We equip meter cabinets for houses and flats, and need a three-phase main circuit breaker that sits ahead of the meter.
Residents switch it; our fitters wire, lock and replace it.

1. Volume and cost: 60,000 a year, at a factory cost of at most 30 euros.
2. Supply: 230/400 V, 50 Hz, 35 A. Each phase switches separately. Prospective fault current is 25 kA. Insulation is for 690 V and 6 kV impulse, pollution degree 3.
3. Selectivity: a short circuit that a breaker downstream clears must not cut off the home. One that stays must be cleared within 0.5 s.
4. Overload: at 30 °C it holds 37 A and trips at 42 A, even with the handle held on. It must still carry 35 A at 55 °C; the coldest cabinet is at -25 °C.
5. Mounting: busbars 12 x 5 or 12 x 10 mm at 40 mm centres (DIN 43870-2), which alone carry it. Pushed on with at most 150 N; removed from the front with a flat screwdriver. At most 1.4 kg.
6. Space: 81 mm wide (4.5 modules), at most 170 mm high, with a front for the 46 mm cover window of DIN 43880.
7. Wiring: outgoing wires of 2.5 to 16 mm² from above, connected without tools at no more than 40 N. From below, a wire of 2.5 to 50 mm² to each busbar, also for 35 A.
8. Use: at most 30 N on a handle, 20,000 operations, and a visible off signal. One padlock with a 3 to 4 mm shackle blocks all three phases, on or off.
9. Safety: no live metal within a finger's reach (IP20), wired or empty.
10. Heat: at most 7 W a phase at 35 A.
11. Our trade is low-voltage switchgear. The tool budget doesn't cover separate housing moulds for each phase, and one person at a bench assembles from one side.

The designer's answer:

**What the brief means inside one phase**

- 35 A continuously, at no more than 7 W: the resistance may be 7 / 35² = 5.7 milliohm.
- 6 kV impulse calls for 5.5 mm of clearance across open contacts.
- A 25 kA fault must be limited at once, yet the supply may not be given up at once. This conflict decides the layout.

**Limiting now, tripping later**

1. *Two parallel paths.* A single contact with a delayed latch would carry the fault through the delay. At 25 kA for 0.25 s, each moving lead would need 25,000 x √0.25 / 143 = 87 mm² of copper. Instead, a solenoid knocks the main contact open without touching the latch, and the current moves to a bypass of resistor, selective bimetal and isolating contact.
2. *Resistor of 0.36 ohm.* It holds the bypass to about 230 / 0.36 = 640 A. It is 790 mm of 2 mm FeCrAl wire in two steatite pots, which shield the housing from its heat.
3. *Solenoid outside the parallel part.* Its seven turns carry either current, so the plunger stays in while the fault lasts. If the fault goes, springs close the main contact again. If it stays, the selective bimetal frees the latch. I estimate pull-in at about 190 A.
4. *One break and one chute a phase.* Thirteen steel plates make 14 gaps; at about 30 V each they give 420 V against the supply's crest of 325 V. Nine plates would give only 300 V. A second chute would add parts and cost.

**Three phases from one pair of housing moulds**

5. *Three 27 mm poles riveted together.* One wide housing would need a 40.5 mm draw each side of the seam, and 0.6 degree of draft would take 0.42 mm off each face; a 13.5 mm draw loses 0.14 mm. Every pole uses the same case and cover, so only the feed bar and the middle cap differ. Two fibre barriers shut each pole's unused busbar slots.
6. *Chute behind the solenoid.* Set above it, the 25 mm chute would raise the block from 159 to 184 mm, over the limit.

**Holding on to two thicknesses of bar**

7. *A beryllium copper jaw in each pole* grips its bar's edges. A catch in the middle cap hooks 1.8 mm behind the top bar, with one step for each bar thickness. Two steps need 3.6 mm of lift; it has 3.9. A 4 mm blade from the front wedges it up.

**A handle that cannot hold a fault on**

8. *Toggle, link, latch and carrier.* The link passes dead centre, so the toggle stays on. Either bimetal turns the release, the latch lets the link go, and the carrier opens both contacts whatever the hand does.
9. *Contacts.* Each contact spring presses with about 16 N on a 7 mm tail; at the 27 mm nose that gives 16 x 7 / 27 = 4.1 N. The open main gap is 6.5 mm. The main contact parts last, under the chute.
10. *Wear.* The latch is drawn in plain DC01 steel; the case-hardening that its edge needs isn't in the model yet. The carrier's hub reaches from arm to arm, 9.3 mm, so that the contact springs can't tip it.
11. *Lock and signal.* One slide carries three tabs into the toggles' paths, and the carrier shows a green flag when off.

**Two very different wires**

12. *Above, a sprung clamp with a lever.* A screw clamp needs a tool. The lever's cam opens the clamp by 7 mm and stays open past its dead centre. The finger force is 85 N x 7.1 mm / 25.8 mm = 23 N, about 31 N with friction.
13. *Below, a box terminal.* Its cage opens 9.3 mm for a 50 mm² wire and is drawn up by an M6 screw. A shutter follows the cage and closes the entry behind it. A fixed collar, 8 mm deep and moulded half on the case and half on the cover, keeps fingers off the open cage.

**Making it at 60,000 a year**

- Injection moulding: case, cover, toggle, lever, carrier, release, catch and shutter in PA6-GF30 V0; caps, slide, partition and blanking piece in PA6 V0; window in clear PC V0. The housing parts at the seam, so most openings need no slides.
- Stamping and bending from strip: conductors, yoke, runners, cage and wire clamp. Each keeps one thickness. Holes close to bends are drilled afterwards.
- Blanking: latch, contact arms and arc plates. Fibre barriers and chute cheeks are die cut.
- Cold heading: core and plunger. Winding or wire bending: coil, resistor, link and springs.
- Cutting from GRP stock: shaft, push rod and bobbin. Pressing and firing: contact tips and resistor pots.
- Bought: tubular rivets and shrink sleeves, jaw rivets, O-rings 5 x 1.5, pins 3 x 22, and set screws M6 x 16 and M2.5 x 8.

**Assembly from the open side of the case**

1. Braze contact tips, bars, mount, bimetals, resistor and coil in fixtures, then rivet on the jaw, so that brazing heat doesn't soften its spring.
2. Build the solenoid, the arc chute and the carrier on its shaft.
3. Press the line side into the case's forks; add solenoid, wire clamp and chute.
4. Fit the mechanism, partition and isolating arm, and weld the flexible leads; then fit link, toggle, lever, barriers and cap. The middle cap brings the catch with it.
5. Close the cover and set both bimetal screws through the floor. They only hasten the trip, so each pole starts on the slow side.
6. Stack the poles, set eight sleeved rivets, and snap on the slide.

**Check against the brief**

The model doesn't yet have the longer creepage paths of point 2, or the wider cage and entry that finely stranded wire would need in point 7.

1. Cost: not costed, so the 30 euros aren't shown; pieces and bench time must be priced before release. Common housings, one chute, and rivets instead of screws serve it. The processes suit 60,000 a year.
2. Supply: each phase switches separately, met. 25 kA is to be tested; with one break and one chute this is the main risk. The open gap is 6.5 mm, and about 5.8 mm with play and flex, against 5.5. Creepage is laid out for 6.3 mm, enough for 400 V at pollution degree 3 but short for 690 V: missed there. Before release, the creepage paths over the laps and collars beside live metal must be lengthened to the 10 mm that 690 V asks of the same material group; whether a 27 mm pole has room for that is to be worked out. The impulse test is still due.
3. Selectivity: to be tested. The estimate is 0.25 s at a prospective 219 A, which the resistor cuts to about 160 A, and 15 ms at the resistor's limit.
4. Overload: to be tested after setting. At 55 °C, 25 K of the bimetal's 155 K rise is used up, so a pole set to 39.5 A trips at 39.5 x √(130 / 155) = 36 A. A pole set below 38.2 A would trip under 35 A there, so each is set to 39.5 A within 1 A; at 38.5 A it still carries 38.5 x √(130 / 155) = 35.3 A. At -25 °C it trips at 39.5 x √(210 / 155) = 46 A; its working in that cold is to be tested. The latch can turn 65 degrees with the toggle held on, so the hand can't stop a trip, met.
5. Mounting: both bars fit, and removal needs one screwdriver, met. Push-on force is about 110 N with greased jaws, to be tested. The jaw snaps only behind the 5 mm bar; on the 10 mm bar the catch alone hooks behind. A bar 0.5 mm out of line raises the jaw's stress from about 470 to 670 MPa. Mass is specified at 1.2 kg against 1.4 kg; the pieces must still be added up to show it.
6. Space: 81 mm wide, 159 mm high (164 with the catch lifted), front 45 mm, met.
7. Wiring: the upper clamp opens 7 mm, and a finely stranded 16 mm² wire is at most 6.3 mm thick, met. The lower one takes a stranded 50 mm² wire, 9.1 mm thick, with 0.2 mm to spare; a finely stranded one is thicker and doesn't go in round: missed there. Do your fitters use such wire here? If so, cage and entry must be widened before release, and the collar of point 9 gets deeper. The lever's 31 N is to be tested. Fully open, the clamp spring reaches about 950 MPa, which suits occasional wiring only. The lower tongue, 16.5 mm², suits 35 A, not the full current of a 50 mm² cable.
8. Use: the toggle needs about (20 N x 8.8 mm + 22 N mm) / 15.5 mm = 13 N against 30 N, met by this sum. The flag is provided, and the slide's 4.2 mm eye takes a 4 mm shackle that locks all three phases, met. The 20,000 operations are to be tested.
9. Finger safety: met by this sum at both wire entries, missed at the screw hole; the finger test is still due. The finger goes 8.5 mm into the 8.6 mm screw hole, whose live screw lies 8 mm behind the front. The hole must be narrowed before release; at 6 mm it would stop the finger after 4.7 mm. The upper entry, 10.1 mm wide at its collar, stops it after 10.8 mm, about 1 mm short of live metal. Screwed shut, as delivered, an empty lower terminal is closed. Left open, it could be reached without a collar, as its cage lies 2.3 mm behind the floor. The IP20 test finger tapers at 37 degrees to a tip of 2 mm radius, so it sticks in the 9.35 mm entry after 2 + (4.68 - 2 / cos 18.5°) / tan 18.5° = 9.7 mm. The collar's mouth is 8 + 4.3 = 12.3 mm from the cage. The collar costs 8 mm of height, and a 50 mm² wire must be stripped for 22 mm.
10. Heat: 35² x 4.7 milliohm = 5.8 W a phase by estimate, to be tested.
11. Tools and bench: one pair of housing moulds, met. Each pole is built up from the open side of its case, met; once they are stacked, the rivets go in from the closed side of the first case, and the locking slide from the front: one-sided assembly is missed there. May the stacked block be turned on your bench? If not, both need another way in.

design.py (build123d, millimetres) builds the pieces and their assembly, and ends with product, the parts list, where each made piece names the folder of its shop programs. Its other words: bodies: what moves as one, the first standing still; joins: how the copies of a body hold; joints: a tree, each at 0 in the pose drawn; holds_by: the pair that keeps a setting, or hand, or load; flexible: thin and springy; stops: copies that meet at the end of a range; followers: pushed along until they touch; order: each copy with the way it comes from, and how far; show: about six seconds of the product at work; stands: false if it is held, hung or bolted down; mounted: what a wall, door or bench holds; set: formed after fitting; part_of: the larger machine; limbs: a latch, tab or flap that bends as part of its piece; yearly: how many are made in a year; spec: the ratings, loads, sizes and flows of such a product; tools: tool points with their payload. Part 1 of 2:

FILE: design.py
"""Selective main circuit breaker, 3 x 1-pole, E 35 A, for 40 mm busbars; drawn switched off and locked."""
from math import asin, atan2, copysign, cos, degrees, dist, radians, sin, tan

from build123d import *

# Points are (y, z) in a pole's side view; x = 0 is the pole's seam, y = 0 its front face.

# Housing
POLE, WALL, RIB, DRAFT, PLAY = 27, 2, 1.2, 0.6, 0.1
POLES = (-POLE, 0, POLE)
HALF, INNER = POLE / 2, 11.7
EDGE = INNER - PLAY
FRONT, BACK, SEAT, STEP, LUG = -28.3, 48, 48.5, 51, 61.2
BOTTOM, TOP, ROOF, LEDGE, TOWER = 2, 130.7, 127.3, 117, 151
NOSE = (36, 81)  # DIN 43880: 45 high, for a cover window of 46
SHOULDER, GABLE, EAVE = 13, 28.5, 47.3
BAR_W, BAR_T, BAR_PITCH = 12, (5, 10), 40  # DIN 43870-2 busbars
BARS = [101 - n * BAR_PITCH for n in range(3)]  # L1, L2, L3
LUGS = [(bar - 25, bar - 14.5) for bar in BARS[:2]]
PANEL = (41.8, 59)
DOWELS, DOWEL_R = [(53.5, sum(LUGS[1]) / 2), (31, 102.3)], 1.15
WINDOW, WINDOW_SIZE, WELL = (3.6, 54), (8.8, 3.2), (4.6, 47)
PLUG_Z, PLUG_H, PLUG_L, PINHOLE_Z, SCREW_HOLE = 87.3, 9.2, 11.3, 100.7, 8.6
JOG, JOG_X, PLUG_LAP, PLUG_FLANGE = (-15.5, 34, 3, 39), 2.8, 5, (PLUG_Z - 7, PLUG_Z + 10)  # laps of the seam beside live metal
PLUG_BED = 1.7
LAP_X, LAP_Z = 6, 113.6  # lap of the wall between the spring terminal and the top jaw
BARRIER, BARRIER_Y = (24.6, 1, 23), 45.3
RIVET_D, SLEEVE_D, RIVET_SINK, BOSS = 2.2, 2.5, 0.9, 2.5
RIVET_GRIP = 3 * POLE - 2 * RIVET_SINK
LEVER = (4, 120)
WALL_RIVETS, SLEEVED_RIVETS = [(42.1, 116), (-24.8, 78.2), (-24.8, 39.3), (3, 21)], [(9, 99.5), (38.3, 60.5), (39.5, 7.5)]
RIVETS = [LEVER, *WALL_RIVETS, *SLEEVED_RIVETS]

# Toggle and locking slide
TOGGLE, DRUM, TOGGLE_W, NECK, THROW = (-20, 67.3), 8.8, 12.4, 212, 64
RIM = (130, 294)
HUMP, GROOVE, RAIL, NOTCH_X, LOCK_TRAVEL = 10.5, -26, 7.3, 9.5, 4
HOOKS, HOOK_GRIP = [(-13.8, -12.2), (HALF - 2, HALF + 2), (3 * HALF - LOCK_TRAVEL - 2.5, 3 * HALF - LOCK_TRAVEL)], RAIL - 1.1

# Mechanism; the carrier's points are taken from its shaft with the arms level
SHAFT, PIN_D, PIN_L = (0, 56), 3, 22
SWING, OVERTRAVEL, LATCH_SWING, TRIP = 16.5, 3, 65, 12.5
RESET = 8.3  # switched off, the link draws the latch so many degrees past the hook: 0.7 mm of link travel
CRANK, CRANK_ANGLE, CRANK_X, HUB_X, LINK_D = 8.8, -15.2, 11, 8.6, 1.5
LATCH_PEG, LATCH_EYE, LATCH_TIP, TRIP_BAR = (-8.6, -8), (-13.5, -3), 8.5, (-9.5, -13.9)
WEB_X, LATCH_X, RELEASE_X, DISC_X = (-1.5, 0.4), (0.6, 2.1), (2.3, 4.2), 4.4
MAIN_X, BYPASS_X = -4, 7.5
ARM_T, ARM_TOP, ARM_NOSE, NOSE_R, ARM_TAIL, ARM_EAR = 2, 2.5, (27, 0.5), 3, (-7, 2), (-1.5, 5)
CROSSBAR, HOOK_TOP, FLAG_R = 12, 3, 25
BUSH_R, BUSH_X, SEAT_REACH = 2.5, BYPASS_X - ARM_T / 2 - PLAY, 2.4
OPENER_Y, OPENER_L = -17, 14

# Solenoid: opens the main contact from about 190 A
COIL_Y, COIL_WIRE, COIL_R, COIL_PITCH, COIL_TURNS, COIL_LEADS = 12.3, 2.5, 6.1, 2.6, 7, (7, 6)
YOKE_T, YOKE_BEND, YOKE_FLOOR, YOKE_ROOF, YOKE_Y = 2, 0.5, 72.2, 93.7, (3.6, 19.2)
YOKE = [*[(y, YOKE_FLOOR - YOKE_T / 2) for y in YOKE_Y[::-1]], *[(y, YOKE_ROOF + YOKE_T / 2) for y in YOKE_Y]]
COIL_Z = (YOKE_FLOOR + YOKE_ROOF - COIL_TURNS * COIL_PITCH) / 2
TUBE_D, TUBE_WALL, TUBE_L = 9.5, 0.5, 24
CORE_L, CORE_FLOOR, STROKE, PLUNGER_D, ROD_D, ROD_L, ROD_GRIP = 9, 3.2, 3.2, 8.3, 2, 30.9, 5.5
CORE_D, CORE_POCKET, CORE_BORE, ROD_SEAT = PLUNGER_D, 3.6, ROD_D + 0.4, ROD_D + PLAY
CORE_FLANGE = (9.2, 1.2)
YOKE_HOLES = (ROD_D + 0.6, TUBE_D + 0.2)
PLUNGER_L, BOBBIN_L = TUBE_L - CORE_L - STROKE, TUBE_L - CORE_FLANGE[1] - PLAY
PLUNGER_Z = YOKE_FLOOR + CORE_L + STROKE

# Conductors: centre lines, thicknesses and widths
STRIP, RUNNER_T, JAW_T, JAW_W = 1.5, 0.8, 0.7, 10.5
TONGUE_Y, RUN_Z, RISER_Y, RISER_X, STRIP_W = 24.8, 16.65, 42.25, 2.3, 11
FEED = [[(TONGUE_Y, 4.3), (TONGUE_Y, RUN_Z), (RISER_Y, RUN_Z), (RISER_Y, top)] for top in (BARS[0] + 5, 75, 53)]
FOOT_Y, FOOT_Z, KEY_HOLE = (27.6, 39), 22.75, 3  # the feet of feed bar and mount reach from wall to wall
MOUNT = [(FOOT_Y[0], FOOT_Z), (RISER_Y, FOOT_Z), (RISER_Y, 45.5)]
JAW_X, JAW_Y, JAW_RIVET = RISER_X - JAW_W / 2, RISER_Y + (STRIP + JAW_T) / 2, 2.5
JAW_LEG = [(JAW_Y, 2.9), (44.3, 9.6), (54.8, 5), (60.8, 7)]
JAW = [*[(y, -z) for y, z in JAW_LEG[::-1]], *JAW_LEG]
LOAD_Y = COIL_Y + COIL_R + (COIL_WIRE + STRIP) / 2
TIP_Y, TIP_Z, MAIN_TIP, BYPASS_TIP = 26.3, 60, (6, 4, 1.7), (4, 4, 0.9)  # the main contact parts last, under its arc chute
FIXED = [(TIP_Y + MAIN_TIP[1] / 2, TIP_Z + STRIP / 2), (LOAD_Y, TIP_Z + STRIP / 2), (LOAD_Y, 75)]
CURRENT_BAR = [(LOAD_Y, 90.9), (LOAD_Y, 119), (LOAD_Y - 1.2, 124.6)]
CHUTE_Y, CHUTE_Z, PLATES, PLATE_T = (21.6, RISER_Y - (STRIP + RUNNER_T) / 2), (73, 98), 13, 0.6
CHUTE_W, CHUTE_L, CHUTE_H = 2 * (EDGE + MAIN_X), CHUTE_Y[1] - CHUTE_Y[0] - RUNNER_T, CHUTE_Z[1] - CHUTE_Z[0]
PLATE_PITCH = (CHUTE_L + PLATE_T) / (PLATES + 1)
PLATE_YS = [sum(CHUTE_Y) / 2 + (n - PLATES // 2) * PLATE_PITCH for n in range(PLATES)]
CHEEK_T, TAB, TABS = 0.5, 3, (3.5, 13)
RUNNER_Z, RUNNER_TOP = TIP_Z + STRIP + RUNNER_T / 2, 89
FRONT_RUNNER = [(25, RUNNER_Z), (30.5, RUNNER_Z), (CHUTE_Y[0], 71.5), (CHUTE_Y[0], RUNNER_TOP)]
REAR_RUNNER = [(CHUTE_Y[1], 40), (CHUTE_Y[1], 45), (32.8, 51), (35.9, 63), (CHUTE_Y[1], 71.5), (CHUTE_Y[1], CHUTE_Z[1])]
PARTITION_X, POSTS = RISER_X + PLAY, [(24, 42.7), (37, 53.5)]
BIMETAL_X, BIMETAL_Z, BIMETAL_TIP, BIMETAL_L, BIMETAL_LAP = (-7.3, 8.1), 38.4, -12, 42, 5
MAIN_BIMETAL, SELECTIVE_BIMETAL = (7, BIMETAL_L, 1.2), (3, BIMETAL_L, 1.2)  # DIN 1715: TB1577 and TB20110
BIMETAL_BEND = (4, 4)  # degrees, 155 and 120 K warm
BRACKET_W, BRACKET_Y = 7, RISER_Y - STRIP / 2
BRACKET_X = (BRACKET_W / 2 - EDGE, EDGE - BRACKET_W / 2)
ADJUSTER_Y, ADJUSTER_D, ADJUSTER_L, ADJUSTER_COLLAR = -8, 2.5, 8, 1.1
KEY_Y = BRACKET_Y + ADJUSTER_Y
BRACKET = [(-15.5, -6.75), (-STRIP / 2, -6.75), (-STRIP / 2, -STRIP / 2), (BIMETAL_TIP + BIMETAL_L - BIMETAL_LAP - BRACKET_Y, -STRIP / 2)]
# Resistor: 790 mm of glass-covered wire in three layers, 0.36 ohm and 18 g; 20 ms of short circuit warm it by about 320 K
RESISTOR_WIRE, RESISTOR_R, RESISTOR_PITCH, RESISTOR_TURNS, RESISTOR_LEAD = 2, (3.55, 5.75, 7.95), 2.15, (8, 7, 6.5), 16
RESISTOR, RESISTOR_L = (15.2, RUN_Z + (STRIP + RESISTOR_WIRE) / 2 + RESISTOR_R[2]), RESISTOR_PITCH * RESISTOR_TURNS[0]
FORMER_D, FORMER_L, FORMER_WALL, FORMER_POST, FORMER_TILT = 20.7, 11.3, 1.1, 4.6, -23

# Terminals
SCREW_Z, SCREW_L = 9.3, 16
CAGE_T, CAGE_H, CAGE_OPEN, CAGE_BEND, CAGE_COLLAR = 2, 10, 9.3, 0.8, 2
CAGE_X, CAGE_FRONT, CAGE_BACK = 8.2, TONGUE_Y - 2 - CAGE_OPEN, TONGUE_Y + (STRIP + CAGE_T) / 2
CAGE_LAP = CAGE_FRONT - CAGE_T - 0.04
CAGE = [(-5.4, CAGE_FRONT), (CAGE_X, CAGE_FRONT), (CAGE_X, CAGE_BACK), (-CAGE_X, CAGE_BACK),
        (-CAGE_X, CAGE_LAP), (7.5, CAGE_LAP)]
MOUTH, SHUTTER, SHUTTER_Z = (TONGUE_Y + STRIP / 2, 34.9), (13.4, 14.6, 0.9), 3.3
ENTRY_COLLAR = 8  # keeps a finger off the open cage
LEVER_W, LEVER_R, LEVER_L, RECESS = 14.5, 5.2, 25.8, (10.8, 114.3)
CAM_R, CAM_ANGLE, LOBE, CAM_STOP = 10.5, -71.7, 2.5, 124.4  # opens the clamp by 7
TRUNNION, RING_X, RING_CORD, RING_GAP = 5, LEVER_W / 2 - 1, 1.5, 1.2
LEVER_OPEN = degrees(asin((CAM_STOP - LOBE - LEVER[1]) / CAM_R)) - CAM_ANGLE
CLAMP_T, CLAMP_X, CLAMP_Y, CLAMP_Z, DECK = 1, 7.7, LOAD_Y + 2.35, (107.1, 123), 106.3
BARB, BARB_ROOT, PILOT_Z = (10.2, 3, 20), 9.3, 13  # width, length, rise
CLAMP_TOE = LEVER[0] + CAM_R * cos(radians(CAM_ANGLE)) + LOBE + CLAMP_T / 2
CLAMP = [(1, CLAMP_TOE), (CLAMP_X, CLAMP_TOE), (CLAMP_X, CLAMP_Y), (-CLAMP_X, CLAMP_Y), (-CLAMP_X, CLAMP_TOE), (-1, CLAMP_TOE)]
ABUTMENT, CLAMP_SPRING_Z = 39.6, 113
ENTRY, CAP_T, KEY_W, REAR_KEY = (-3.3, 26.5), 1.5, 8, (2.3, 8)
THROAT, THROAT_R, FUNNEL_Z = (ENTRY[0], 24.85), 4.1, 130.6
BLOCK_X, BLOCK_W, TONGUE_ROOT, TONGUE_T = -5.9, 14.8, 42, 0.9
SLOT_X, SLOT_END, SLOT_Z = (-11.9, -9.7), 37.5, 141.5
CATCH_Y, CATCH_BITE, CATCH_LIFT, CATCH_W = [SEAT + t + 0.6 for t in BAR_T], 1.8, 3.9, 11
CATCH_NOSE = (CATCH_Y[0] + 3, TOWER - TONGUE_T + 0.3)  # keeps the cap's tongue bent by 0.3
LIFTER_Y, LIFTER_T = (25, 41), 1.3

# Coil springs: wire, outside, active coils, free length, fitted length
CONTACT_SPRING = (0.6, 4.4, 7, 14, CROSSBAR - ARM_TAIL[1])
OPENING_SPRING = (0.45, 4.4, 9, 17.5, OPENER_L)
RETURN_SPRING = (0.25, 3.3, 8, 11.5, CROSSBAR - HOOK_TOP)
PLUNGER_SPRING = (0.35, 3.3, 11, 13.5, CORE_L - CORE_FLOOR + STROKE)
CLAMP_SPRING = (1.5, 11.8, 3.5, 18.2, ABUTMENT - CLAMP_Y - CLAMP_T / 2)
TOGGLE_SPRING = (0.6, 3.45, 0.7, 7.03, (5.5, 5.5))  # wire, radius, pitch, turns, legs

BODY = [(0, BOTTOM), (34.5, BOTTOM), (35.5, 0), (LUG, 0), (LUG, 6.5), (STEP, 6.5), (STEP, BARS[2] - 6.5), (BACK, BARS[2] - 6.5),
        *[p for low, high in LUGS[::-1] for p in ((BACK, low), (LUG, low), (LUG, high), (BACK, high))],
        (BACK, BARS[0] + 6.5), (STEP, BARS[0] + 6.5), (STEP, LEDGE), (EAVE, LEDGE), (GABLE, ROOF), (SHOULDER, ROOF),
        (SHOULDER, TOP), (0, TOP), (0, NOSE[1]), (FRONT, NOSE[1]), (FRONT, 76.5), (GROOVE, 75.9), (GROOVE, 58.7),
        (FRONT, 57.6), (FRONT, NOSE[0]), (0, NOSE[0])]

# Ribs: from, to, and the height in the case and in the cover
RIBS = [((1.5, 15.1), (23.8, 15.1), INNER, INNER), ((7.2, 3), (7.2, 15.1), 9.6, 9.6),  # box terminal, and the stop of its screw
        ((7.2, 6), (34.5, 6), 2.35, 2.35), ((7.2, 13.8), (35, 13.8), 2.35, 2.35),  # guides that take the cage's torque
        ((39.5, 4.35), (39.5, 5.6), INNER + 5, 0),  # holds the shutter down
        ((39.5, 48), (46.5, 48), 0, 10.5), ((39.5, 104.8), (41.4, 104.8), INNER, 0),  # feed bar
        ((17.7, 68.4), (22.7, 68.4), 2, 2), ((23.6, 57.7), (23.6, 63), 2, 2),  # fixed contact
        ((36.5, 43), (36.5, 48), 0, EDGE - PARTITION_X - RIB),  # partition
        ((TOGGLE[0], TOGGLE[1] - 4.3), (TOGGLE[0], TOGGLE[1] + 4.3), 5.2, 0),  # toggle spring
        ((7, 68.5), (7, 73.7), 1.8, 2), ((7, 92.2), (7, 98.2), 1.8, 0), ((1.3, 76), (6.1, 76), 2, 2), ((1.3, 90), (6.1, 90), 0, 2),  # yoke
        ((11.4, YOKE_FLOOR + TUBE_L - 0.05), (11.4, 101), 10, 0),  # plunger stop
        ((19.7, 86), (21.1, 86), 2, 2), ((24, CHUTE_Z[0] - 0.8), (39.5, CHUTE_Z[0] - 0.8), 2, 0), ((22, CHUTE_Z[1] + 0.8), (40, CHUTE_Z[1] + 0.8), 2, 0),  # arc chute
        ((21.95, RUNNER_TOP + 0.2), (21.95, DECK), INNER, INNER), ((40.1, CHUTE_Z[1] + PLAY), (40.1, DECK), INNER + LAP_X, INNER - LAP_X),  # gas room over the chute
        ((41.4, 87), (41.4, 99.5), 0, EDGE - RISER_X), ((31, 93), (41.4, 93), 0, 8), ((21.6, 73.5), (42, 73.5), 0, 8),  # gas duct beside it
        *[((41.1, z), (46.5, z), INNER, INNER) for z in (73.5, 87.5)],  # walls between the duct and the jaws
        ((50, 77.5), (50, 81.8), INNER, INNER), ((55, 80.7), (55, 85), INNER, INNER),  # baffles before the vent
        ((1.5, DECK), (LOAD_Y - 0.85, DECK), INNER, INNER), ((LOAD_Y + 0.85, DECK), (40, DECK), INNER, INNER),  # spring terminal
        ((ABUTMENT + 0.65, DECK - 0.5), (ABUTMENT + 0.65, 119.4), INNER, INNER), ((40.8, 117), (40.8, 119), INNER, INNER), ((18, 102), (22, 102), 5, 11),
        ((ABUTMENT + 0.65, DECK - 0.5), (ABUTMENT + 0.65, LAP_Z), INNER + LAP_X, 0),
        ((17.5, CLAMP_Z[1] + PLAY), (17.5, 126), INNER, INNER), ((12, CAM_STOP + 0.65), (17.5, CAM_STOP + 0.65), INNER, INNER),
        ((17.5, CLAMP_SPRING_Z), (32, CLAMP_SPRING_Z), 0, 6.6), ((31, CLAMP_SPRING_Z), (40, CLAMP_SPRING_Z), 2.3, 8.9),
        ((OPENER_Y - 3.1, 37.5), (OPENER_Y - 3.1, 40), 9.7, 0), ((OPENER_Y + 3.3, 37.5), (OPENER_Y + 3.3, 39.5), 9.7, 0),  # opening spring
        ((OPENER_Y, 37.5), (OPENER_Y, 42), 5.3, INNER),
        ((-17, 54.65), (-13, 54.65), 9.5, 0), ((-15, 54.65), (-15, 61), 9.3, 0),  # carrier stop, braced
        ((-22, 51.7), (-22, 56.3), 0, 11)]  # field for the red print that the flag uncovers
# Forks that grip the edges of the feed bar and the selective mount without play: place, angle, halves
FORKS = [((37.5, RUN_Z), 90, (-1, 1)), ((29, FOOT_Z), 90, (-1, 1)), ((37.5, FOOT_Z), 90, (-1, 1)),
         *[((RISER_Y, z), 0, (-1,)) for z in (21, 29, 48, 101)], *[((RISER_Y, z), 0, (1,)) for z in (29, 44)]]
FORK_H, FORK_GAP = 3, STRIP - 0.08
LOW = (Align.CENTER, Align.CENTER, Align.MIN)


def turned(point, angle, about=(0, 0)):
    """A point of a piece that is turned by angle and has its pivot at about."""
    c, s = cos(radians(angle)), sin(radians(angle))
    return about[0] + point[0] * c - point[1] * s, about[1] + point[0] * s + point[1] * c


CRANK_PIN, LATCH_PIN = turned((CRANK, 0), CRANK_ANGLE, TOGGLE), turned(LATCH_EYE, -SWING, SHAFT)
LINK_X, LINK_L = (LATCH_X[1] + DISC_X) / 2, dist(CRANK_PIN, LATCH_PIN)
LINK_LEGS = (CRANK_X - LINK_X, LINK_X - LATCH_X[0] + 1)


def side(x=0):
    return Plane.YZ.offset(x)


def front(y):
    return Plane.XZ.offset(-y)


def span(u0, v0, u1, v1, mode=Mode.ADD):
    """A rectangle between two corners."""
    Polygon((u0, v0), (u1, v0), (u1, v1), (u0, v1), align=None, mode=mode)


def disc(at, radius, mode=Mode.ADD):
    with Locations(at):
        Circle(radius, mode=mode)


def band(line, thickness, bend=1):
    """The edge of a strip along a centre line, bent with an inside radius of bend x thickness."""
    with BuildSketch() as edge:
        with BuildLine():
            FilletPolyline(*line, radius=(bend + 0.5) * thickness) if len(line) > 2 else Line(*line)
        trace(line_width=thickness)
    return edge.sketch


def drafted(part, amount, mode=Mode.ADD):
    """Extrudes the last sketch of a part so that it narrows by the mould's draft."""
    plane = part.pending_face_planes[0]
    prisms = extrude(amount=amount, mode=Mode.PRIVATE).solids()
    add([p.draft(p.faces() - p.faces().filter_by(plane), plane, copysign(DRAFT, amount)) for p in prisms], mode=mode)


def outline(inset=0):
    with BuildSketch() as body:
        Polygon(*BODY, align=None)
        fillet(body.vertices().sort_by_distance((0, TOP))[0], 5)
        if inset:
            offset(amount=-inset, kind=Kind.INTERSECTION)
        else:
            fillet(body.vertices().sort_by_distance((STEP, LEDGE))[0], 1.8)
            fillet(body.vertices().group_by(Axis.X)[-1] + body.vertices().sort_by_distance((FRONT, NOSE[1]))[:1], 0.7)
    return body.sketch


def fork():
    with BuildPart() as prongs:
        with BuildSketch():
            Rectangle(1.6, 4.8)
        drafted(prongs, FORK_H)
        Box(2, FORK_GAP, FORK_H, align=LOW, mode=Mode.SUBTRACT)
        chamfer(prongs.edges().filter_by(Axis.X).group_by(Axis.Z)[-1].sort_by(Axis.Y)[1:3], 0.5)
    return prongs.part


def ribs(s):
    """Ribs, slotted for the metal pieces, and bosses."""
    arm_x, hub_x = (BYPASS_X, HUB_X) if s > 0 else (-MAIN_X, TOGGLE_W / 2)
    with BuildPart() as inside:
        for height in sorted({rib[2 + (s > 0)] for rib in RIBS} - {0}):
            with BuildSketch(side(s * INNER)):
                add([band(rib[:2], 0.7 * WALL) for rib in RIBS if rib[2 + (s > 0)] == height])
            drafted(inside, -s * height)
        for places, radius, x in ((WALL_RIVETS, BOSS, 0), ([LEVER], 3.7, LEVER_W / 2 + 0.2), ([TOGGLE], 2.7, hub_x + 0.2),
                                  ([SHAFT], 2.7, arm_x + ARM_T / 2 + 0.2)):
            with BuildSketch(side(s * INNER)), Locations(*places):
                Circle(radius)
            drafted(inside, -s * (INNER - x))
        for depth, *strips in ((STRIP_W / 2 + s * ENTRY[0] + PLAY, ([(LOAD_Y, 100), (LOAD_Y, 104)], STRIP)),
                               (RISER_X + PLAY if s > 0 else INNER, (FEED[0][2:], STRIP), (REAR_RUNNER, RUNNER_T)),
                               (INNER, (FIXED, STRIP), (YOKE, YOKE_T), (FRONT_RUNNER, RUNNER_T))):
            with BuildSketch(side()):
                for line, thickness in strips:
                    add(band(line, thickness + 2 * PLAY, YOKE_BEND if line is YOKE else 1))
            extrude(amount=s * depth, mode=Mode.SUBTRACT)
        for at, angle, halves in FORKS:
            if s in halves:
                add(Pos(s * INNER, *at) * Rot(X=angle) * Rot(Y=-90 * s) * fork())
    return inside.part


def shell(s):
    """The bare tray of the case (s = -1) or the cover (s = 1)."""
    with BuildPart() as half:
        with BuildSketch(side()):
            disc(TOGGLE, HUMP)
            span(-40, TOGGLE[1] - RAIL, GROOVE - 1.1, TOGGLE[1] + RAIL, Mode.INTERSECT)  # rail of the locking slide
            span(GROOVE - 1.2, TOGGLE[1] - RAIL + 0.7, GROOVE + 1, TOGGLE[1] + RAIL - 0.7)
            add(outline())
            span(BACK - 1, BARS[0] - 5, SEAT, BARS[0] + 7)  # seats on the outer busbars
            span(BACK - 1, BARS[2] - 7, SEAT, BARS[2] + 5)
        drafted(half, s * HALF)
        with BuildSketch(side()):
            add(outline(WALL))
        drafted(half, s * INNER, Mode.SUBTRACT)
        with BuildSketch(side()):
            span(-28, TOGGLE[1] - 4.2, -23, TOGGLE[1] + 4.2)
        drafted(half, s * (NOTCH_X - 1.2), Mode.SUBTRACT)
        with BuildSketch(side()):  # collar of the lower wire entry, narrow enough for the calibration key to pass beside it
            span(MOUTH[0] - RIB, -ENTRY_COLLAR, MOUTH[1] + RIB, BOTTOM + 0.5)
        drafted(half, s * (STRIP_W / 2 + PLAY + RIB))
        with BuildSketch(side(s * HALF)), Locations((GROOVE - 5, TOGGLE[1])):  # notch for the slide's stop
            SlotOverall(10, 4.4)
        drafted(half, -s * (HALF - NOTCH_X), Mode.SUBTRACT)
        with Locations((s * (HALF + 0.6), TOGGLE[0] - 17, TOGGLE[1])):  # dished end of the rail, where a padlock's shackle lies
            Torus(7.6, 3.3, rotation=(0, 90, 0), mode=Mode.SUBTRACT)
        with BuildSketch(side(s * HALF)), Locations(*RIVETS):  # sunk rivet heads
            Circle(2.2)
        extrude(amount=-s * RIVET_SINK, mode=Mode.SUBTRACT)
    return half.part


def bores(s):
    with BuildPart() as holes:
        for places, length in ([LEVER, *WALL_RIVETS], HALF), (SLEEVED_RIVETS, HALF - s * INNER):
            with BuildSketch(side(s * HALF)), Locations(*places):
                Circle(SLEEVE_D / 2 + PLAY + length * tan(radians(DRAFT)))
            drafted(holes, -s * length)
        with BuildSketch(side()), Locations(TOGGLE, SHAFT):
            Circle((PIN_D + PLAY) / 2)
        extrude(amount=s * (PIN_L / 2 + 0.3))
    return holes.part


def notches(s):
    """The openings of one half that are open to the seam."""
    with BuildPart() as holes:
        for depth, *openings in (
                (LEVER_W / 2 + 0.2, (-1, RECESS[1], RECESS[0], TOP + 1)),  # T-lever
                (STRIP_W / 2 + PLAY, (MOUTH[0], -ENTRY_COLLAR - 1, MOUTH[1], 4.5)),  # wire entries
                (THROAT_R + PLAY + s * THROAT[0], (THROAT[1] - THROAT_R - 0.4, 123.5, THROAT[1] + THROAT_R + PLAY, 128)),
                (SHUTTER[0] / 2 + 0.2, (MOUTH[0] - 2.5, SHUTTER_Z - PLAY, MOUTH[1] + 2, 4.3)),  # bed of the shutter
                (BRACKET_X[1] + 1.2, (KEY_Y - 1.2, 1, MOUTH[1], 4.5)),  # slots for the calibration key
                (PLUG_LAP + 0.2 if s > 0 else INNER, (PLUG_BED - 0.2, PLUG_FLANGE[0] - 0.25, WALL + 0.4, PLUG_FLANGE[1] + 0.25)),  # blanking piece
                (KEY_W / 2 + PLAY, (RECESS[0] - 1, ROOF, SHOULDER + 1, ROOF + CAP_T + 0.2)),  # keys of the cap
                (REAR_KEY[1] + 0.2 if s > 0 else 0.3, (44.7, 113, 46.5, 120)),
                (10, (LUG - 3, LUGS[0][0] + 4, LUG + 1, LUGS[0][0] + 6.5)),  # vent, behind the busbars
                (INNER + 0.7, *[(BARRIER_Y - 0.7, bar - BARRIER[2] / 2 - 0.2, BARRIER_Y + 0.75, bar + BARRIER[2] / 2 + 0.2) for bar in BARS]),  # barriers
                (JAW_W / 2 + s * JAW_X + 0.2, *[(45, bar + k * 6.1, STEP + 1, bar + k * 10) for bar in BARS for k in (-1, 1)])):  # jaws
            with BuildSketch(side()):
                for corners in openings:
                    span(*corners)
            drafted(holes, s * depth)
        with BuildSketch(side()):  # toggle window
            disc(TOGGLE, DRUM + 0.35)
            span(-32, 0, -23, TOP, Mode.INTERSECT)
            span(-32, TOGGLE[1] - RAIL - PLAY, -23, TOGGLE[1] + RAIL + PLAY)
        drafted(holes, s * (TOGGLE_W / 2 + 0.2))
        with BuildSketch(front(-1)):
            disc((0, SCREW_Z), SCREW_HOLE / 2)
            if s < 0:
                with Locations((0, PINHOLE_Z)):
                    SlotOverall(6.6, 3.2)
                add(plug_outline(0))
        extrude(amount=-WALL - 1.15)
    return holes.part


def trunnion(s):
    """The T-lever's pivot, hollow for the rivet."""
    with BuildPart() as pivot:
        with BuildSketch(side(s * (LEVER_W / 2 + 0.2))):
            disc(LEVER, TRUNNION / 2)
        drafted(pivot, -s * (LEVER_W / 2 + 0.2))
    return pivot.part


def plug_outline(gap):
    with BuildSketch() as plug:
        with Locations((0, PLUG_Z)):
            Trapezoid(PLUG_H + 0.3 - 2 * gap, PLUG_L - gap, 90 - DRAFT, rotation=90, align=(Align.CENTER, Align.MIN))
        fillet(plug.vertices().group_by(Axis.X)[0], PLUG_H / 2 - 0.1 - gap)
    return plug.sketch


def make_case():
    with BuildPart() as case:
        add(shell(-1))
        with BuildSketch(side(-INNER)), Locations(*DOWELS):  # pins that locate the cover
            Circle(DOWEL_R)
        drafted(case, INNER + 2.5)
        with BuildSketch(side(-INNER)), Locations(*SLEEVED_RIVETS):  # sleeves that insulate the rivets beside live metal
            Circle(BOSS)
        drafted(case, 2 * INNER)
        with BuildSketch(side()):  # label panel, reaching over the cover
            add(outline())
            span(FRONT, PANEL[0], FRONT + WALL, PANEL[1], Mode.INTERSECT)
        drafted(case, HALF - 1.2)
        with BuildSketch(side(-INNER)):
            span(FRONT + 1.5, WELL[1] - 4.2, FRONT + 3.2, WELL[1] + 4.2)
        drafted(case, INNER + 9)
        with BuildSketch(side()):  # bed of the cover's tongue
            span(FRONT - 1, NOSE[0] - 1, FRONT + 1.1, PANEL[0])
        drafted(case, -5.8, Mode.SUBTRACT)
        with BuildSketch(side(-INNER)):  # toggle stops
            with BuildLine():
                CenterArc(TOGGLE, 8, RIM[1], 42)
                CenterArc(TOGGLE, 8, RIM[0] - THROW - 42, 42)
            trace(line_width=1.8)
            disc(turned((6.6, 0), RIM[1] + 14.2, TOGGLE), 1)  # nib for the toggle spring
        drafted(case, 9.7)
        with BuildSketch(side()):  # step in the seam under the bimetals
            add(outline())
            add(outline(WALL), mode=Mode.SUBTRACT)
            span(JOG[0] + PLAY, JOG[1] + PLAY, *JOG[2:], Mode.INTERSECT)
        drafted(case, JOG_X)
        with BuildSketch(side(-INNER)), Locations(*POSTS):  # sockets of the partition
            Circle(2.4)
            Circle(1.2, mode=Mode.SUBTRACT)
        extrude(amount=2.8)
        with BuildSketch(front(FRONT)), Locations(WINDOW):
            Rectangle(*WINDOW_SIZE)
        extrude(amount=-WALL - 0.2, mode=Mode.SUBTRACT)
        with BuildSketch(front(FRONT)), Locations(WELL):  # round well with a flatted stud
            Circle(3.3)
            RectangleRounded(2.4, 3.6, 0.9, mode=Mode.SUBTRACT)
        extrude(amount=-WALL, mode=Mode.SUBTRACT)
        add(ribs(-1))
        add(notches(-1), mode=Mode.SUBTRACT)
        add(trunnion(-1))
        add(bores(-1), mode=Mode.SUBTRACT)
    return case.part


def make_cover():
    with BuildPart() as cover:
        add([shell(1), ribs(1)])
        with BuildSketch(side(INNER)), Locations(*DOWELS):  # sockets for the case's pins
            Circle(2.2)
            Circle(DOWEL_R - PLAY, mode=Mode.SUBTRACT)
        drafted(cover, -INNER)
        for at, lap in zip(SLEEVED_RIVETS[::2], (6, 3.5)):  # collars over the case's sleeves, for creepage from yoke and cage
            with BuildSketch(side(INNER)):
                disc(at, BOSS + 0.9)
                disc(at, BOSS - PLAY, Mode.SUBTRACT)
            drafted(cover, -lap)
        with BuildSketch(side()):  # room for the label panel
            span(FRONT - 1, PANEL[0] - 0.15, FRONT + WALL + 0.25, PANEL[1] + 0.15)
        drafted(cover, HALF - 1, Mode.SUBTRACT)
        with BuildSketch(side()):  # step in the seam
            span(*JOG)
        drafted(cover, JOG_X + PLAY, Mode.SUBTRACT)
        with BuildSketch(side()):  # room for the lap behind the spring terminal
            span(ABUTMENT - 0.2, DECK - 1, ABUTMENT + 1.4, LAP_Z + 0.2)
        drafted(cover, LAP_X, Mode.SUBTRACT)
        with BuildSketch(side()):  # tongue under the panel
            span(FRONT, NOSE[0], FRONT + 1, PANEL[0] - 0.15)
        drafted(cover, -5.4)
        add(notches(1), mode=Mode.SUBTRACT)
        add(trunnion(1))
        add(bores(1), mode=Mode.SUBTRACT)
    return cover.part


def make_plug():
    with BuildPart() as plug:
        with BuildSketch(front(PLAY)):
            add(plug_outline(0.25))
            span(-PLAY, 0, HALF, TOP, Mode.SUBTRACT)
            with Locations((-1, PLUG_Z)), GridLocations(1, PLUG_H, 1, 2):  # notches at the seam
                Rectangle(2.4, 1.2, mode=Mode.SUBTRACT)
        extrude(amount=PLAY - PLUG_BED)
        with BuildSketch(front(PLUG_BED)):  # flange, lapping the seam before the yoke
            span(-EDGE, PLUG_FLANGE[0], PLUG_LAP, PLUG_FLANGE[1])
        extrude(amount=-0.8)
    return plug.part


def make_window():
    with BuildPart() as window:
        with BuildSketch(front(0)):
            Rectangle(WINDOW_SIZE[0] - 2 * PLAY, WINDOW_SIZE[1] - 2 * PLAY)
        extrude(amount=1.6)
        fillet(window.edges().filter_by(Axis.X).group_by(Axis.Y)[0], 1.2)  # lens
        with BuildSketch(front(0)):  # flange
            Rectangle(WINDOW_SIZE[0] + 2, WINDOW_SIZE[1] + 1.4)
        extrude(amount=-1)
    return window.part


def side_window():
    with BuildSketch() as window:
        span(51, 141.5, 58, 146)
    return window.sketch


def cap(block):
    """The roof of a pole with its wire tower; the middle one has the block that guides the busbar catch."""
    under = [(SHOULDER - 3, ROOF + PLAY), (GABLE + PLAY, ROOF + PLAY), (EAVE + 0.5, LEDGE + PLAY)]
    base, top = Plane.XY.offset(LEDGE + PLAY), Plane.XY.offset(TOWER)
    with BuildPart() as part:
        with BuildSketch(base):  # slotted rib
            span(-HALF + PLAY, SHOULDER + 0.2, -8, 40)
        drafted(part, TOWER - base.origin.Z)
        with BuildSketch(side()):
            Polygon((SHOULDER, 135.3), (25, TOWER), (SHOULDER, TOWER), align=None)
        extrude(amount=-HALF, mode=Mode.SUBTRACT)
        with BuildSketch(base):  # shield behind the wire
            disc(ENTRY, 6.7)
            Polygon((-9, 27), ENTRY, (5, 32), (5, 35), (-9, 35), align=None, mode=Mode.INTERSECT)
            if block:
                span(BLOCK_X - BLOCK_W / 2, 29.9, BLOCK_X + BLOCK_W / 2, LUG)
        drafted(part, TOWER - base.origin.Z - (0 if block else 1.3))
        with BuildSketch(base):  # collar
            disc(ENTRY, 7.3)
        drafted(part, 19.6)
        with BuildSketch(side()):
            Polygon((SHOULDER + 0.2, ROOF + PLAY), *under[1:], (EAVE + 0.5, LEDGE + 1.8), (GABLE + 0.5, ROOF + PLAY + CAP_T),
                    (SHOULDER + 0.2, ROOF + PLAY + CAP_T), align=None)
        extrude(amount=HALF - PLAY, both=True)
        with BuildSketch(side()):
            Polygon(*under, (SHOULDER - 3, LEDGE), align=None)
        extrude(amount=HALF, both=True, mode=Mode.SUBTRACT)
        with BuildSketch(side()):  # keys, caught between case and cover
            span(RECESS[0] + 0.3, ROOF + PLAY, SHOULDER + 1, ROOF + PLAY + CAP_T)
        extrude(amount=KEY_W / 2, both=True)
        with BuildSketch(side(REAR_KEY[0])):
            Polygon((44.85, 119.2), (44.95, 113.6), (48.1, 113.6), (48.1, 114.8), (46.35, 114.8), (46.25, 119.2), align=None)
        extrude(amount=REAR_KEY[1] - REAR_KEY[0])
        with BuildSketch(top), Locations((ENTRY[0], ENTRY[1] - 0.45)):
            SlotCenterToCenter(0.9, 10.4, rotation=90)
        drafted(part, FUNNEL_Z - TOWER, Mode.SUBTRACT)
        for at, radius, z in (THROAT, THROAT_R, ROOF + 1.1), ((ENTRY[0], ENTRY[1] - 0.4), 4.9, FUNNEL_Z):  # funnel
            with BuildSketch(Plane.XY.offset(z)), Locations(at):
                Ellipse(radius, at[1] - THROAT[1] + THROAT_R + (z - ROOF) * tan(radians(DRAFT)))
        loft(mode=Mode.SUBTRACT)
        with Locations((*THROAT, ROOF - 1.9)):
            Cylinder(THROAT_R + 0.05, 3, align=LOW, mode=Mode.SUBTRACT)
        with BuildSketch(top):
            span(SLOT_X[0], SHOULDER, SLOT_X[1], SLOT_END + PLAY)
        drafted(part, SLOT_Z - TOWER, Mode.SUBTRACT)
        for start, height in (15, 17.5), (17.3, 20.5), (19.5, 23):  # cored from below
            with BuildSketch(base):
                span(-12, start, -9.6, 38.3)
            drafted(part, height, Mode.SUBTRACT)
        if block:
            with BuildSketch(base):
                span(BLOCK_X - 6, 39.6, BLOCK_X + 6, LUG - 1.4)
                span(-8.2, 33.2, BLOCK_X + 6, 40)
                span(SLOT_X[0], LIFTER_Y[0] - 0.7, SLOT_X[1] + PLAY, 40)  # way of the catch's lifter
                with Locations((BLOCK_X, CATCH_Y[0] - 0.95)), GridLocations(12, 1, 2, 1):  # guides
                    Rectangle(3, RIB, mode=Mode.SUBTRACT)
            drafted(part, TOWER - RIB - base.origin.Z, Mode.SUBTRACT)
            with BuildSketch(top):  # the tongue that springs the catch
                span(BLOCK_X - 4.2, TONGUE_ROOT, BLOCK_X + 4.2, LUG - 1.8)
                span(BLOCK_X - 2.6, TONGUE_ROOT, BLOCK_X + 2.6, LUG - 3.2, Mode.SUBTRACT)
            extrude(amount=-2, mode=Mode.SUBTRACT)
            with BuildSketch(top.offset(-TONGUE_T)):
                span(BLOCK_X - 3, TONGUE_ROOT, BLOCK_X + 3, LUG - 2)
            extrude(amount=-1, mode=Mode.SUBTRACT)
            with BuildSketch(side(BLOCK_X + 3.5)):  # screwdriver window
                add(side_window())
            extrude(amount=5, mode=Mode.SUBTRACT)
    return part.part


def make_cap():
    return cap(False)


def make_middle_cap():
    return cap(True)


def make_catch():
    """Drops behind the top busbar, with a step for each bar thickness; a 4 mm blade pushed into the cap's slot wedges it up."""
    (thin, thick), edge, top, half = CATCH_Y, BARS[0] + BAR_W / 2, TOWER - RIB - CATCH_LIFT, CATCH_W / 2
    sole, tip, lean = edge - CATCH_BITE, edge - 2 * CATCH_BITE, (top - LEDGE) * tan(radians(DRAFT))
    face, back, ramp = thin - 0.25, LUG - 1.5, turned((8, 0), 38, (thick + 0.6, tip))
    with BuildPart() as catch:
        with BuildSketch(side()):
            Polygon((face + lean, top), (face, LEDGE), (thin, edge + 1), (thin, sole), (thick, sole), (thick, tip), (thick + 0.6, tip), ramp,
                    (ramp[0], ramp[1] + 0.8), (thick, ramp[1] + 0.2), (thin + 2.6, ramp[1] + 1.5), (thin + 2.6, top), align=None)
        drafted(catch, half)
        with BuildSketch(side()):  # spine, and its nose under the tongue
            Polygon((thin + 2, edge + 1), (back, edge + 1), (back, LEDGE), (back - lean, top), (thin + 2, top), align=None)
            span(CATCH_NOSE[0] - 0.75, top - 1, CATCH_NOSE[0] + 0.75, CATCH_NOSE[1])
        extrude(amount=1)
        with BuildSketch(side()):  # foot on the housing's ledge
            span(SEAT, LEDGE, thin + 1, LEDGE + 2)
        extrude(amount=2.8)
        mirror(about=Plane.YZ)
        with BuildSketch(side()):  # lifter, cranked round the guide
            span(LIFTER_Y[1], top - 3.2, thin + 1, top)
        drafted(catch, -3.8)
        with BuildSketch(side(-half)):
            span(LIFTER_Y[1], top - 3, LIFTER_Y[1] + 3.5, top - 0.2)
        extrude(amount=2)
        with BuildSketch(side(-half)):
            Polygon((LIFTER_Y[0], top + 0.9), (LIFTER_Y[0], top), (LIFTER_Y[0] + 7, SLOT_Z + PLAY), (LIFTER_Y[1], SLOT_Z + PLAY),
                    (LIFTER_Y[1], top - 0.2), (SLOT_END - 1, top - 0.2), align=None)
        extrude(amount=LIFTER_T)
        with BuildSketch(side(half)):  # screwdriver notch behind the side window
            span(face - 1, 140.9, thin + 3, 142.7)
        extrude(amount=-2.8, mode=Mode.SUBTRACT)
    return catch.part


def make_lever():
    with BuildPart() as lever:
        with BuildSketch(side()):
            with BuildLine():
                drum = CenterArc((0, 0), LEVER_R, 173.5, 176.5)
                Polyline(drum @ 1, (RECESS[0] - LEVER[0], 9.7), (4, 19), (2, LEVER_L), drum @ 0 - (drum % 0) * (LEVER_L - 0.4), drum @ 0)
            make_face()
        drafted(lever, LEVER_W / 2)
        with BuildSketch(front(-6)) as waist:
            Polygon((0, -6), (LEVER_W / 2, -6), (LEVER_W / 2, 7), (3.3, 18.5), (3.3, LEVER_L - 3), (7, LEVER_L - 1), (7, LEVER_L), (0, LEVER_L), align=None)
            fillet(waist.vertices().filter_by_position(Axis.Y, 0, LEVER_L - 2), 3)
        extrude(amount=-14, mode=Mode.INTERSECT)
        flank = lever.edges().filter_by(lambda e: e.center().X > 3 and e.center().Z < LEVER_L - 1.2 and (e @ 0).X * (e @ 1).X > 1)
        fillet(flank.filter_by(lambda e: e.center().Y < -1.5 or e.center().Z < 0), 0.6)
        with BuildSketch(side()):  # T-bar
            disc((-0.1, LEVER_L), 2.3)
        drafted(lever, 9.3)
        fillet(lever.edges().sort_by(Axis.X)[-1], 2)
        with BuildSketch(side()):  # cam
            SlotCenterPoint(turned((CAM_R / 2, 0), CAM_ANGLE), turned((CAM_R, 0), CAM_ANGLE), 2 * LOBE + PLAY)
        drafted(lever, LEVER_W / 2)
        with BuildSketch(side(LEVER_W / 2)):  # side pockets
            Polygon((-2.6, 5.4), (4.2, 5.4), (5, 9.7), (2.8, 17.4), (-1.3, 17.4), align=None)
            Polygon((-1.1, 18.8), (2.4, 18.8), (1.5, 22.4), (-0.8, 22.4), align=None)
            SlotCenterPoint(turned((8.4, 0), CAM_ANGLE), turned((CAM_R, 0), CAM_ANGLE), 2)
        drafted(lever, 0.8 - LEVER_W / 2, Mode.SUBTRACT)
        with BuildSketch(side()):
            Circle(TRUNNION / 2 + PLAY)
        extrude(amount=LEVER_W, mode=Mode.SUBTRACT)
        with BuildSketch(side(RING_X)):  # seat of the friction ring
            Circle(TRUNNION / 2 + RING_CORD + 0.3)
        extrude(amount=RING_GAP, mode=Mode.SUBTRACT)
        mirror(about=Plane.YZ)
    return lever.part


def make_toggle():
    paddle = Location((-13.7, -7.15), 15)
    with BuildPart() as toggle:
        with BuildSketch(side(DISC_X)) as profile:
            Circle(DRUM)
            with PolarLocations(DRUM, 1, 55):  # flat that clears the carrier
                Rectangle(2.2, 10, mode=Mode.SUBTRACT)
            disc(turned((CRANK, 0), CRANK_ANGLE), 2.2)  # crank
            Polygon(*[turned(p, NECK) for p in ((7.5, -4), (10.3, -1.3), (14.3, -1.3), (14.3, 1.3), (7.5, 1.3))], align=None)
            with Locations(paddle):
                SlotOverall(6.8, 4.4)
        drafted(toggle, TOGGLE_W / 2 - DISC_X)
        extrude(profile.sketch, -TOGGLE_W / 2 - DISC_X, taper=DRAFT)
        with BuildSketch(side(-TOGGLE_W / 2)):  # hollow, leaving rim, hub and the spring's rib
            Circle(DRUM - 1.5)
            Polygon((0, 0), *[turned((15, 0), a) for a in (RIM[1], 0, 60, RIM[0])], align=None)
            Circle(2.7, mode=Mode.SUBTRACT)
            with PolarLocations(7, 1, NECK):
                Rectangle(2.8, RIB, mode=Mode.SUBTRACT)
        drafted(toggle, TOGGLE_W / 2 + DISC_X, Mode.SUBTRACT)
        with BuildSketch(side(DISC_X)):  # shoulder for the spring
            Circle(3.8)
        drafted(toggle, -DISC_X)
        with BuildSketch(side(TOGGLE_W / 2)), Locations(Rot(Z=CRANK_ANGLE)):  # web from hub to crank
            Circle(2.7)
            span(0, -1, CRANK, 1)
        drafted(toggle, HUB_X - TOGGLE_W / 2)
        with BuildSketch(side(TOGGLE_W / 2)):  # long eye that keeps the link square
            disc(turned((CRANK, 0), CRANK_ANGLE), 2.1)
        drafted(toggle, CRANK_X - TOGGLE_W / 2)
        with BuildSketch(side(TOGGLE_W / 2)), Locations(paddle):
            SlotOverall(4.4, 2)
        drafted(toggle, -9, Mode.SUBTRACT)
        with BuildSketch(side(-TOGGLE_W / 2)):
            Circle(PIN_D / 2 + 0.22)
        drafted(toggle, TOGGLE_W / 2 + HUB_X, Mode.SUBTRACT)
        with BuildSketch(side(DISC_X)):
            disc(turned((CRANK, 0), CRANK_ANGLE), LINK_D / 2 + 0.07)
        extrude(amount=CRANK_X - DISC_X, mode=Mode.SUBTRACT)
    return toggle.part


def make_slide():
    floor, skirt, left, right = GROOVE - TOGGLE[0] - PLAY, RAIL + 0.2, -3 * HALF, 3 * HALF - LOCK_TRAVEL
    reach = TOGGLE_W / 2 + 0.3
    with BuildPart() as slide:
        with BuildSketch(side(left)):
            Circle(HUMP + 1.5)
            span(-13, -8.5, floor, 8.5, Mode.INTERSECT)
        extrude(amount=right - left)
        with BuildSketch(side(HALF)):  # raised eye for a padlock
            disc((-2.6, 0), 10.3)
            span(-14, -8.5, floor, 8.5, Mode.INTERSECT)
        extrude(amount=3.3, both=True)
        with BuildSketch(side(left)):
            Circle(HUMP + 0.2)
            span(-13, -skirt, 0, skirt, Mode.INTERSECT)
        extrude(amount=right - left, mode=Mode.SUBTRACT)
        with BuildSketch(front(0)):
            for x in POLES:
                span(x - reach - LOCK_TRAVEL, -skirt, x + reach, skirt)
                with Locations((x + reach, 0)):  # tab in the toggle's path
                    RectangleRounded(2 * LOCK_TRAVEL, 8.6, 0.8, mode=Mode.SUBTRACT)
            for k in -1, 1:
                span(-13.9, k * 4.5, -12.1, k * skirt)
                span(HALF - 2.1, k * 3.2, HALF + 2.1, k * skirt)
                disc((HALF, k * 3.2), 2.1)
            span(-HALF, -0.8, -12, 0.8)
        extrude(amount=14, mode=Mode.SUBTRACT)
        with BuildSketch(front(-8.2)):  # flats that let the frame pass over the toggles
            for x in POLES:
                span(x - reach - LOCK_TRAVEL, -9, x + reach, -7)
        extrude(amount=2, mode=Mode.SUBTRACT)
        with BuildSketch(front(floor)):  # hooks that snap behind the rail and pinch it
            for k in -1, 1:
                for x0, x1 in HOOKS:
                    span(x0, k * HOOK_GRIP, x1, k * 8)
        extrude(amount=0.9)
        with BuildSketch(front(-HUMP - 0.5)):  # stop lug
            span(NOTCH_X - POLE, -1.6, -NOTCH_X - LOCK_TRAVEL, 1.6)
        extrude(amount=-2.5)
    return slide.part


def make_carrier():
    """Carries latch, release and contact springs, and shows its flag in the window."""
    y = ARM_TAIL[0]
    bridge = [(y - 3.6, CROSSBAR - 1), (y - 2.4, CROSSBAR - 1), (y - 2.4, CROSSBAR), (y + 2.4, CROSSBAR), (y + 2.4, CROSSBAR - 1),
              (4.2, 4.6), (4.2, ARM_TOP), (7, ARM_TOP), (7, 5.4), (y + 3, CROSSBAR + 2), (y - 3.6, CROSSBAR + 2)]
    seat = NOSE[0] + WALL + OPENER_L - SHAFT[1]
    with BuildPart() as carrier:
        with BuildSketch(side(WEB_X[0])):
            Polygon(*bridge[7:], (y - 3.6, -2), (-18, -7), (-23, -7.6), (-21.4, -11.4), (-13, -9.5), LATCH_PEG, (2, -3), align=None)
            Circle(3.6)
            disc(LATCH_PEG, 3)
        extrude(amount=WEB_X[1] - WEB_X[0])
        with BuildSketch(side(WEB_X[0])) as wings:
            Polygon(*bridge, align=None)
        drafted(carrier, BYPASS_X + SEAT_REACH - WEB_X[0])
        extrude(wings.sketch, MAIN_X - SEAT_REACH - WEB_X[0], taper=DRAFT)
        for x, s in (BYPASS_X, 1), (MAIN_X, -1):  # beyond the arms only the seats stay, which screen the springs from the yoke
            with BuildSketch(side(x + s * ARM_T / 2)):
                span(y + 3.6, 0, CROSSBAR, CROSSBAR + 2)
            extrude(amount=s * SEAT_REACH, mode=Mode.SUBTRACT)
        with BuildSketch(side(WEB_X[0])):  # flag
            Circle(FLAG_R)
            Circle(FLAG_R - 1.6, mode=Mode.SUBTRACT)
            Polygon((0, 0), turned((30, 0), 179.5 + SWING), turned((30, 0), 190 + SWING), align=None, mode=Mode.INTERSECT)
        drafted(carrier, 10.5)
        with BuildSketch(side(WEB_X[0])), Locations(Rot(Z=SWING) * Pos(OPENER_Y, seat)):  # seat of the opening spring
            span(-3.4, -0.8, 3.4, 2)
            span(-2.4, -1, 2.4, 0, Mode.SUBTRACT)
        drafted(carrier, -4.8)
        with BuildSketch(side(WEB_X[0])):
            Circle(3.2)
        extrude(amount=MAIN_X + ARM_T / 2 + PLAY - WEB_X[0])
        with BuildSketch(side(WEB_X[1])):  # the hub reaches from arm to arm, so that the springs can't tip it; the release turns on it
            Circle(BUSH_R)
        drafted(carrier, BUSH_X - WEB_X[1])
        with BuildSketch(side(WEB_X[1])):
            disc(LATCH_PEG, PIN_D / 2)
            span(LATCH_PEG[0] + 3.25, -5, -4, -3)  # stop of the latch
        extrude(amount=LATCH_X[1] - WEB_X[1])
        eye = Vector(LATCH_EYE) - LATCH_PEG
        with BuildSketch(side(WEB_X[1])):  # groove for the end of the link
            with BuildLine():
                ThreePointArc(*[turned((eye.X, eye.Y), angle, LATCH_PEG) for angle in (-10, 30, LATCH_SWING + 12)])
            trace(line_width=LINK_D + 0.8)
        extrude(amount=-1.1, mode=Mode.SUBTRACT)
        with BuildSketch(side()):
            Circle(PIN_D / 2 + PLAY)
        extrude(amount=HALF, both=True, mode=Mode.SUBTRACT)
    return carrier.part


def make_latch():
    y = LATCH_PEG[0]
    throat, edge, heel = [turned(p, -RESET, LATCH_PEG) for p in ((0, LATCH_TIP - 2), (0, LATCH_TIP), (1.2, LATCH_TIP - 0.2))]
    with BuildPart() as latch:
        with BuildSketch(side(LATCH_X[0])):
            with BuildLine():
                FilletPolyline(edge, throat, (-12, -0.5), (-16, -0.5), (-16, -4.6), (y - 1.4, -11.2),
                               *[turned((r, 0), angle - LATCH_SWING, LATCH_PEG) for r, angle in ((6.8, 18), (6.4, 33), (3.35, 33))],
                               (y + 3.2, -6.5), (y + 3.2, -2), heel, radius=(0.2, 0.5, 1.5, 2.2, 2, 3, 0.8, 0.8, 0.6, 2, 2, 0.6), close=True)
            make_face()
            disc(LATCH_PEG, PIN_D / 2 + PLAY, Mode.SUBTRACT)
            disc(LATCH_EYE, LINK_D / 2 + PLAY, Mode.SUBTRACT)
        extrude(amount=LATCH_X[1] - LATCH_X[0])
    return latch.part

def make_release():
    """Its hook holds the latch; either bimetal lifts its trip bar, and its arm keeps the latch on its peg."""
    y = LATCH_PEG[0] - 0.02
    with BuildPart() as release:
        with BuildSketch(side(LATCH_X[0])):
            Circle(BUSH_R + 1.1)
            Polygon((0, HOOK_TOP), (y - 2.6, HOOK_TOP), (y - 2.6, 0.9), (y - 0.5, -0.2), (y, -0.2), (y, 0.8), (0, 0.8), align=None)
            span(0, 0.5, 6, ARM_TOP)  # heel, resting on the carrier
            with Locations((ARM_TAIL[0], HOOK_TOP)), GridLocations(4.6, 1, 2, 1):
                Rectangle(1, 1.6)
        extrude(amount=RELEASE_X[1] - LATCH_X[0])
        with BuildSketch(side(RELEASE_X[0])):
            SlotCenterPoint(Vector(TRIP_BAR) / 2, TRIP_BAR, 2.2)
            Polygon((-2.6, 0), (LATCH_PEG[0] - 1.5, LATCH_PEG[1] + 0.5), TRIP_BAR, (2.6, -1), align=None)
        extrude(amount=RELEASE_X[1] - RELEASE_X[0])
        with BuildSketch(side(RELEASE_X[0])):  # switched on, 1 above the cold bimetals, which the calibration screws can only raise
            disc(TRIP_BAR, 1.15)
        extrude(amount=7.3, both=True, taper=DRAFT)
        with BuildSketch(side(RELEASE_X[1])):
            Circle(BUSH_R + 1)
        extrude(amount=BUSH_X - RELEASE_X[1])
        with BuildSketch(side()):
            Circle(BUSH_R + PLAY)
        extrude(amount=HALF, mode=Mode.SUBTRACT)
    return release.part


def make_arm():
    y, z = ARM_TAIL
    with BuildPart() as arm:
        with BuildSketch(side()):
            Circle(4.2)
            span(0, -2.5, ARM_NOSE[0], ARM_TOP)
            disc(ARM_NOSE, NOSE_R)
            span(y - 2.8, -z, 0, z)
            span(y - 1, 0, y + 1, z + 2)  # nib in the contact spring
            span(ARM_EAR[0] - 1.5, 0, ARM_EAR[0] + 1.5, ARM_EAR[1] + 1)  # ear for the flexible lead
            Circle((PIN_D + PLAY) / 2, mode=Mode.SUBTRACT)
        extrude(amount=ARM_T / 2, both=True)
    return arm.part


def make_link():
    with BuildPart() as link:
        with BuildLine():
            FilletPolyline((LINK_LEGS[0], 0), (0, 0), (0, LINK_L), (-LINK_LEGS[1], LINK_L), radius=LINK_D)
        with BuildSketch(side(LINK_LEGS[0])):
            Circle(LINK_D / 2)
        sweep()
    return link.part


def winding(wire, radius, pitch, turns, leads):
    """A left-hand coil about z that starts on +x, with a straight lead at each end."""
    with BuildPart() as coil:
        with BuildLine():
            Helix(pitch, pitch * turns, radius, lefthand=True)
        with BuildSketch(Plane.XZ):
            disc((radius, 0), wire / 2)
        sweep(is_frenet=True)
        for end, lead in zip(coil.faces().filter_by(GeomType.PLANE).sort_by(Axis.Z), leads):
            extrude(end, lead)
    return coil.part


def tube(outside, bore, length):
    with BuildPart() as part:
        Cylinder(outside / 2, length, align=LOW)
        if bore:
            Cylinder(bore / 2, length, align=LOW, mode=Mode.SUBTRACT)
    return part.part


def spring(wire, outside, coils, free, fitted):
    return tube(outside, outside - 2 * wire, fitted)


def strip(line, thickness, x0, x1, bend=1):
    with BuildPart() as part:
        with BuildSketch(side(x0)):
            add(band(line, thickness, bend))
        extrude(amount=x1 - x0)
    return part.part


def pad(size):
    with BuildPart() as part:
        Box(*size, align=LOW)
    return part.part


def make_coil():
    return winding(COIL_WIRE, COIL_R, COIL_PITCH, COIL_TURNS, COIL_LEADS)


def make_resistor():
    r, (inner, _, outer), (up, down, last) = RESISTOR_WIRE / 2, RESISTOR_R, RESISTOR_TURNS
    with BuildPart() as resistor:
        with BuildSketch(Plane.XZ):
            span(inner - r, -r, inner + r, RESISTOR_L + r)
            span(inner, RESISTOR_PITCH - r, outer + r, RESISTOR_L + r)
        revolve(axis=Axis.Z)
        with BuildSketch(Plane.XZ), Locations((inner, 0), (-outer, RESISTOR_PITCH * (up - down + last))):
            Circle(r - 0.01)
        extrude(amount=-RESISTOR_LEAD)
    return resistor.part


def make_toggle_spring():
    return winding(*TOGGLE_SPRING)


def make_contact_spring():
    return spring(*CONTACT_SPRING)


def make_opening_spring():
    return spring(*OPENING_SPRING)


def make_return_spring():
    return spring(*RETURN_SPRING)


def make_plunger_spring():
    return spring(*PLUNGER_SPRING)


def make_clamp_spring():
    return spring(*CLAMP_SPRING)
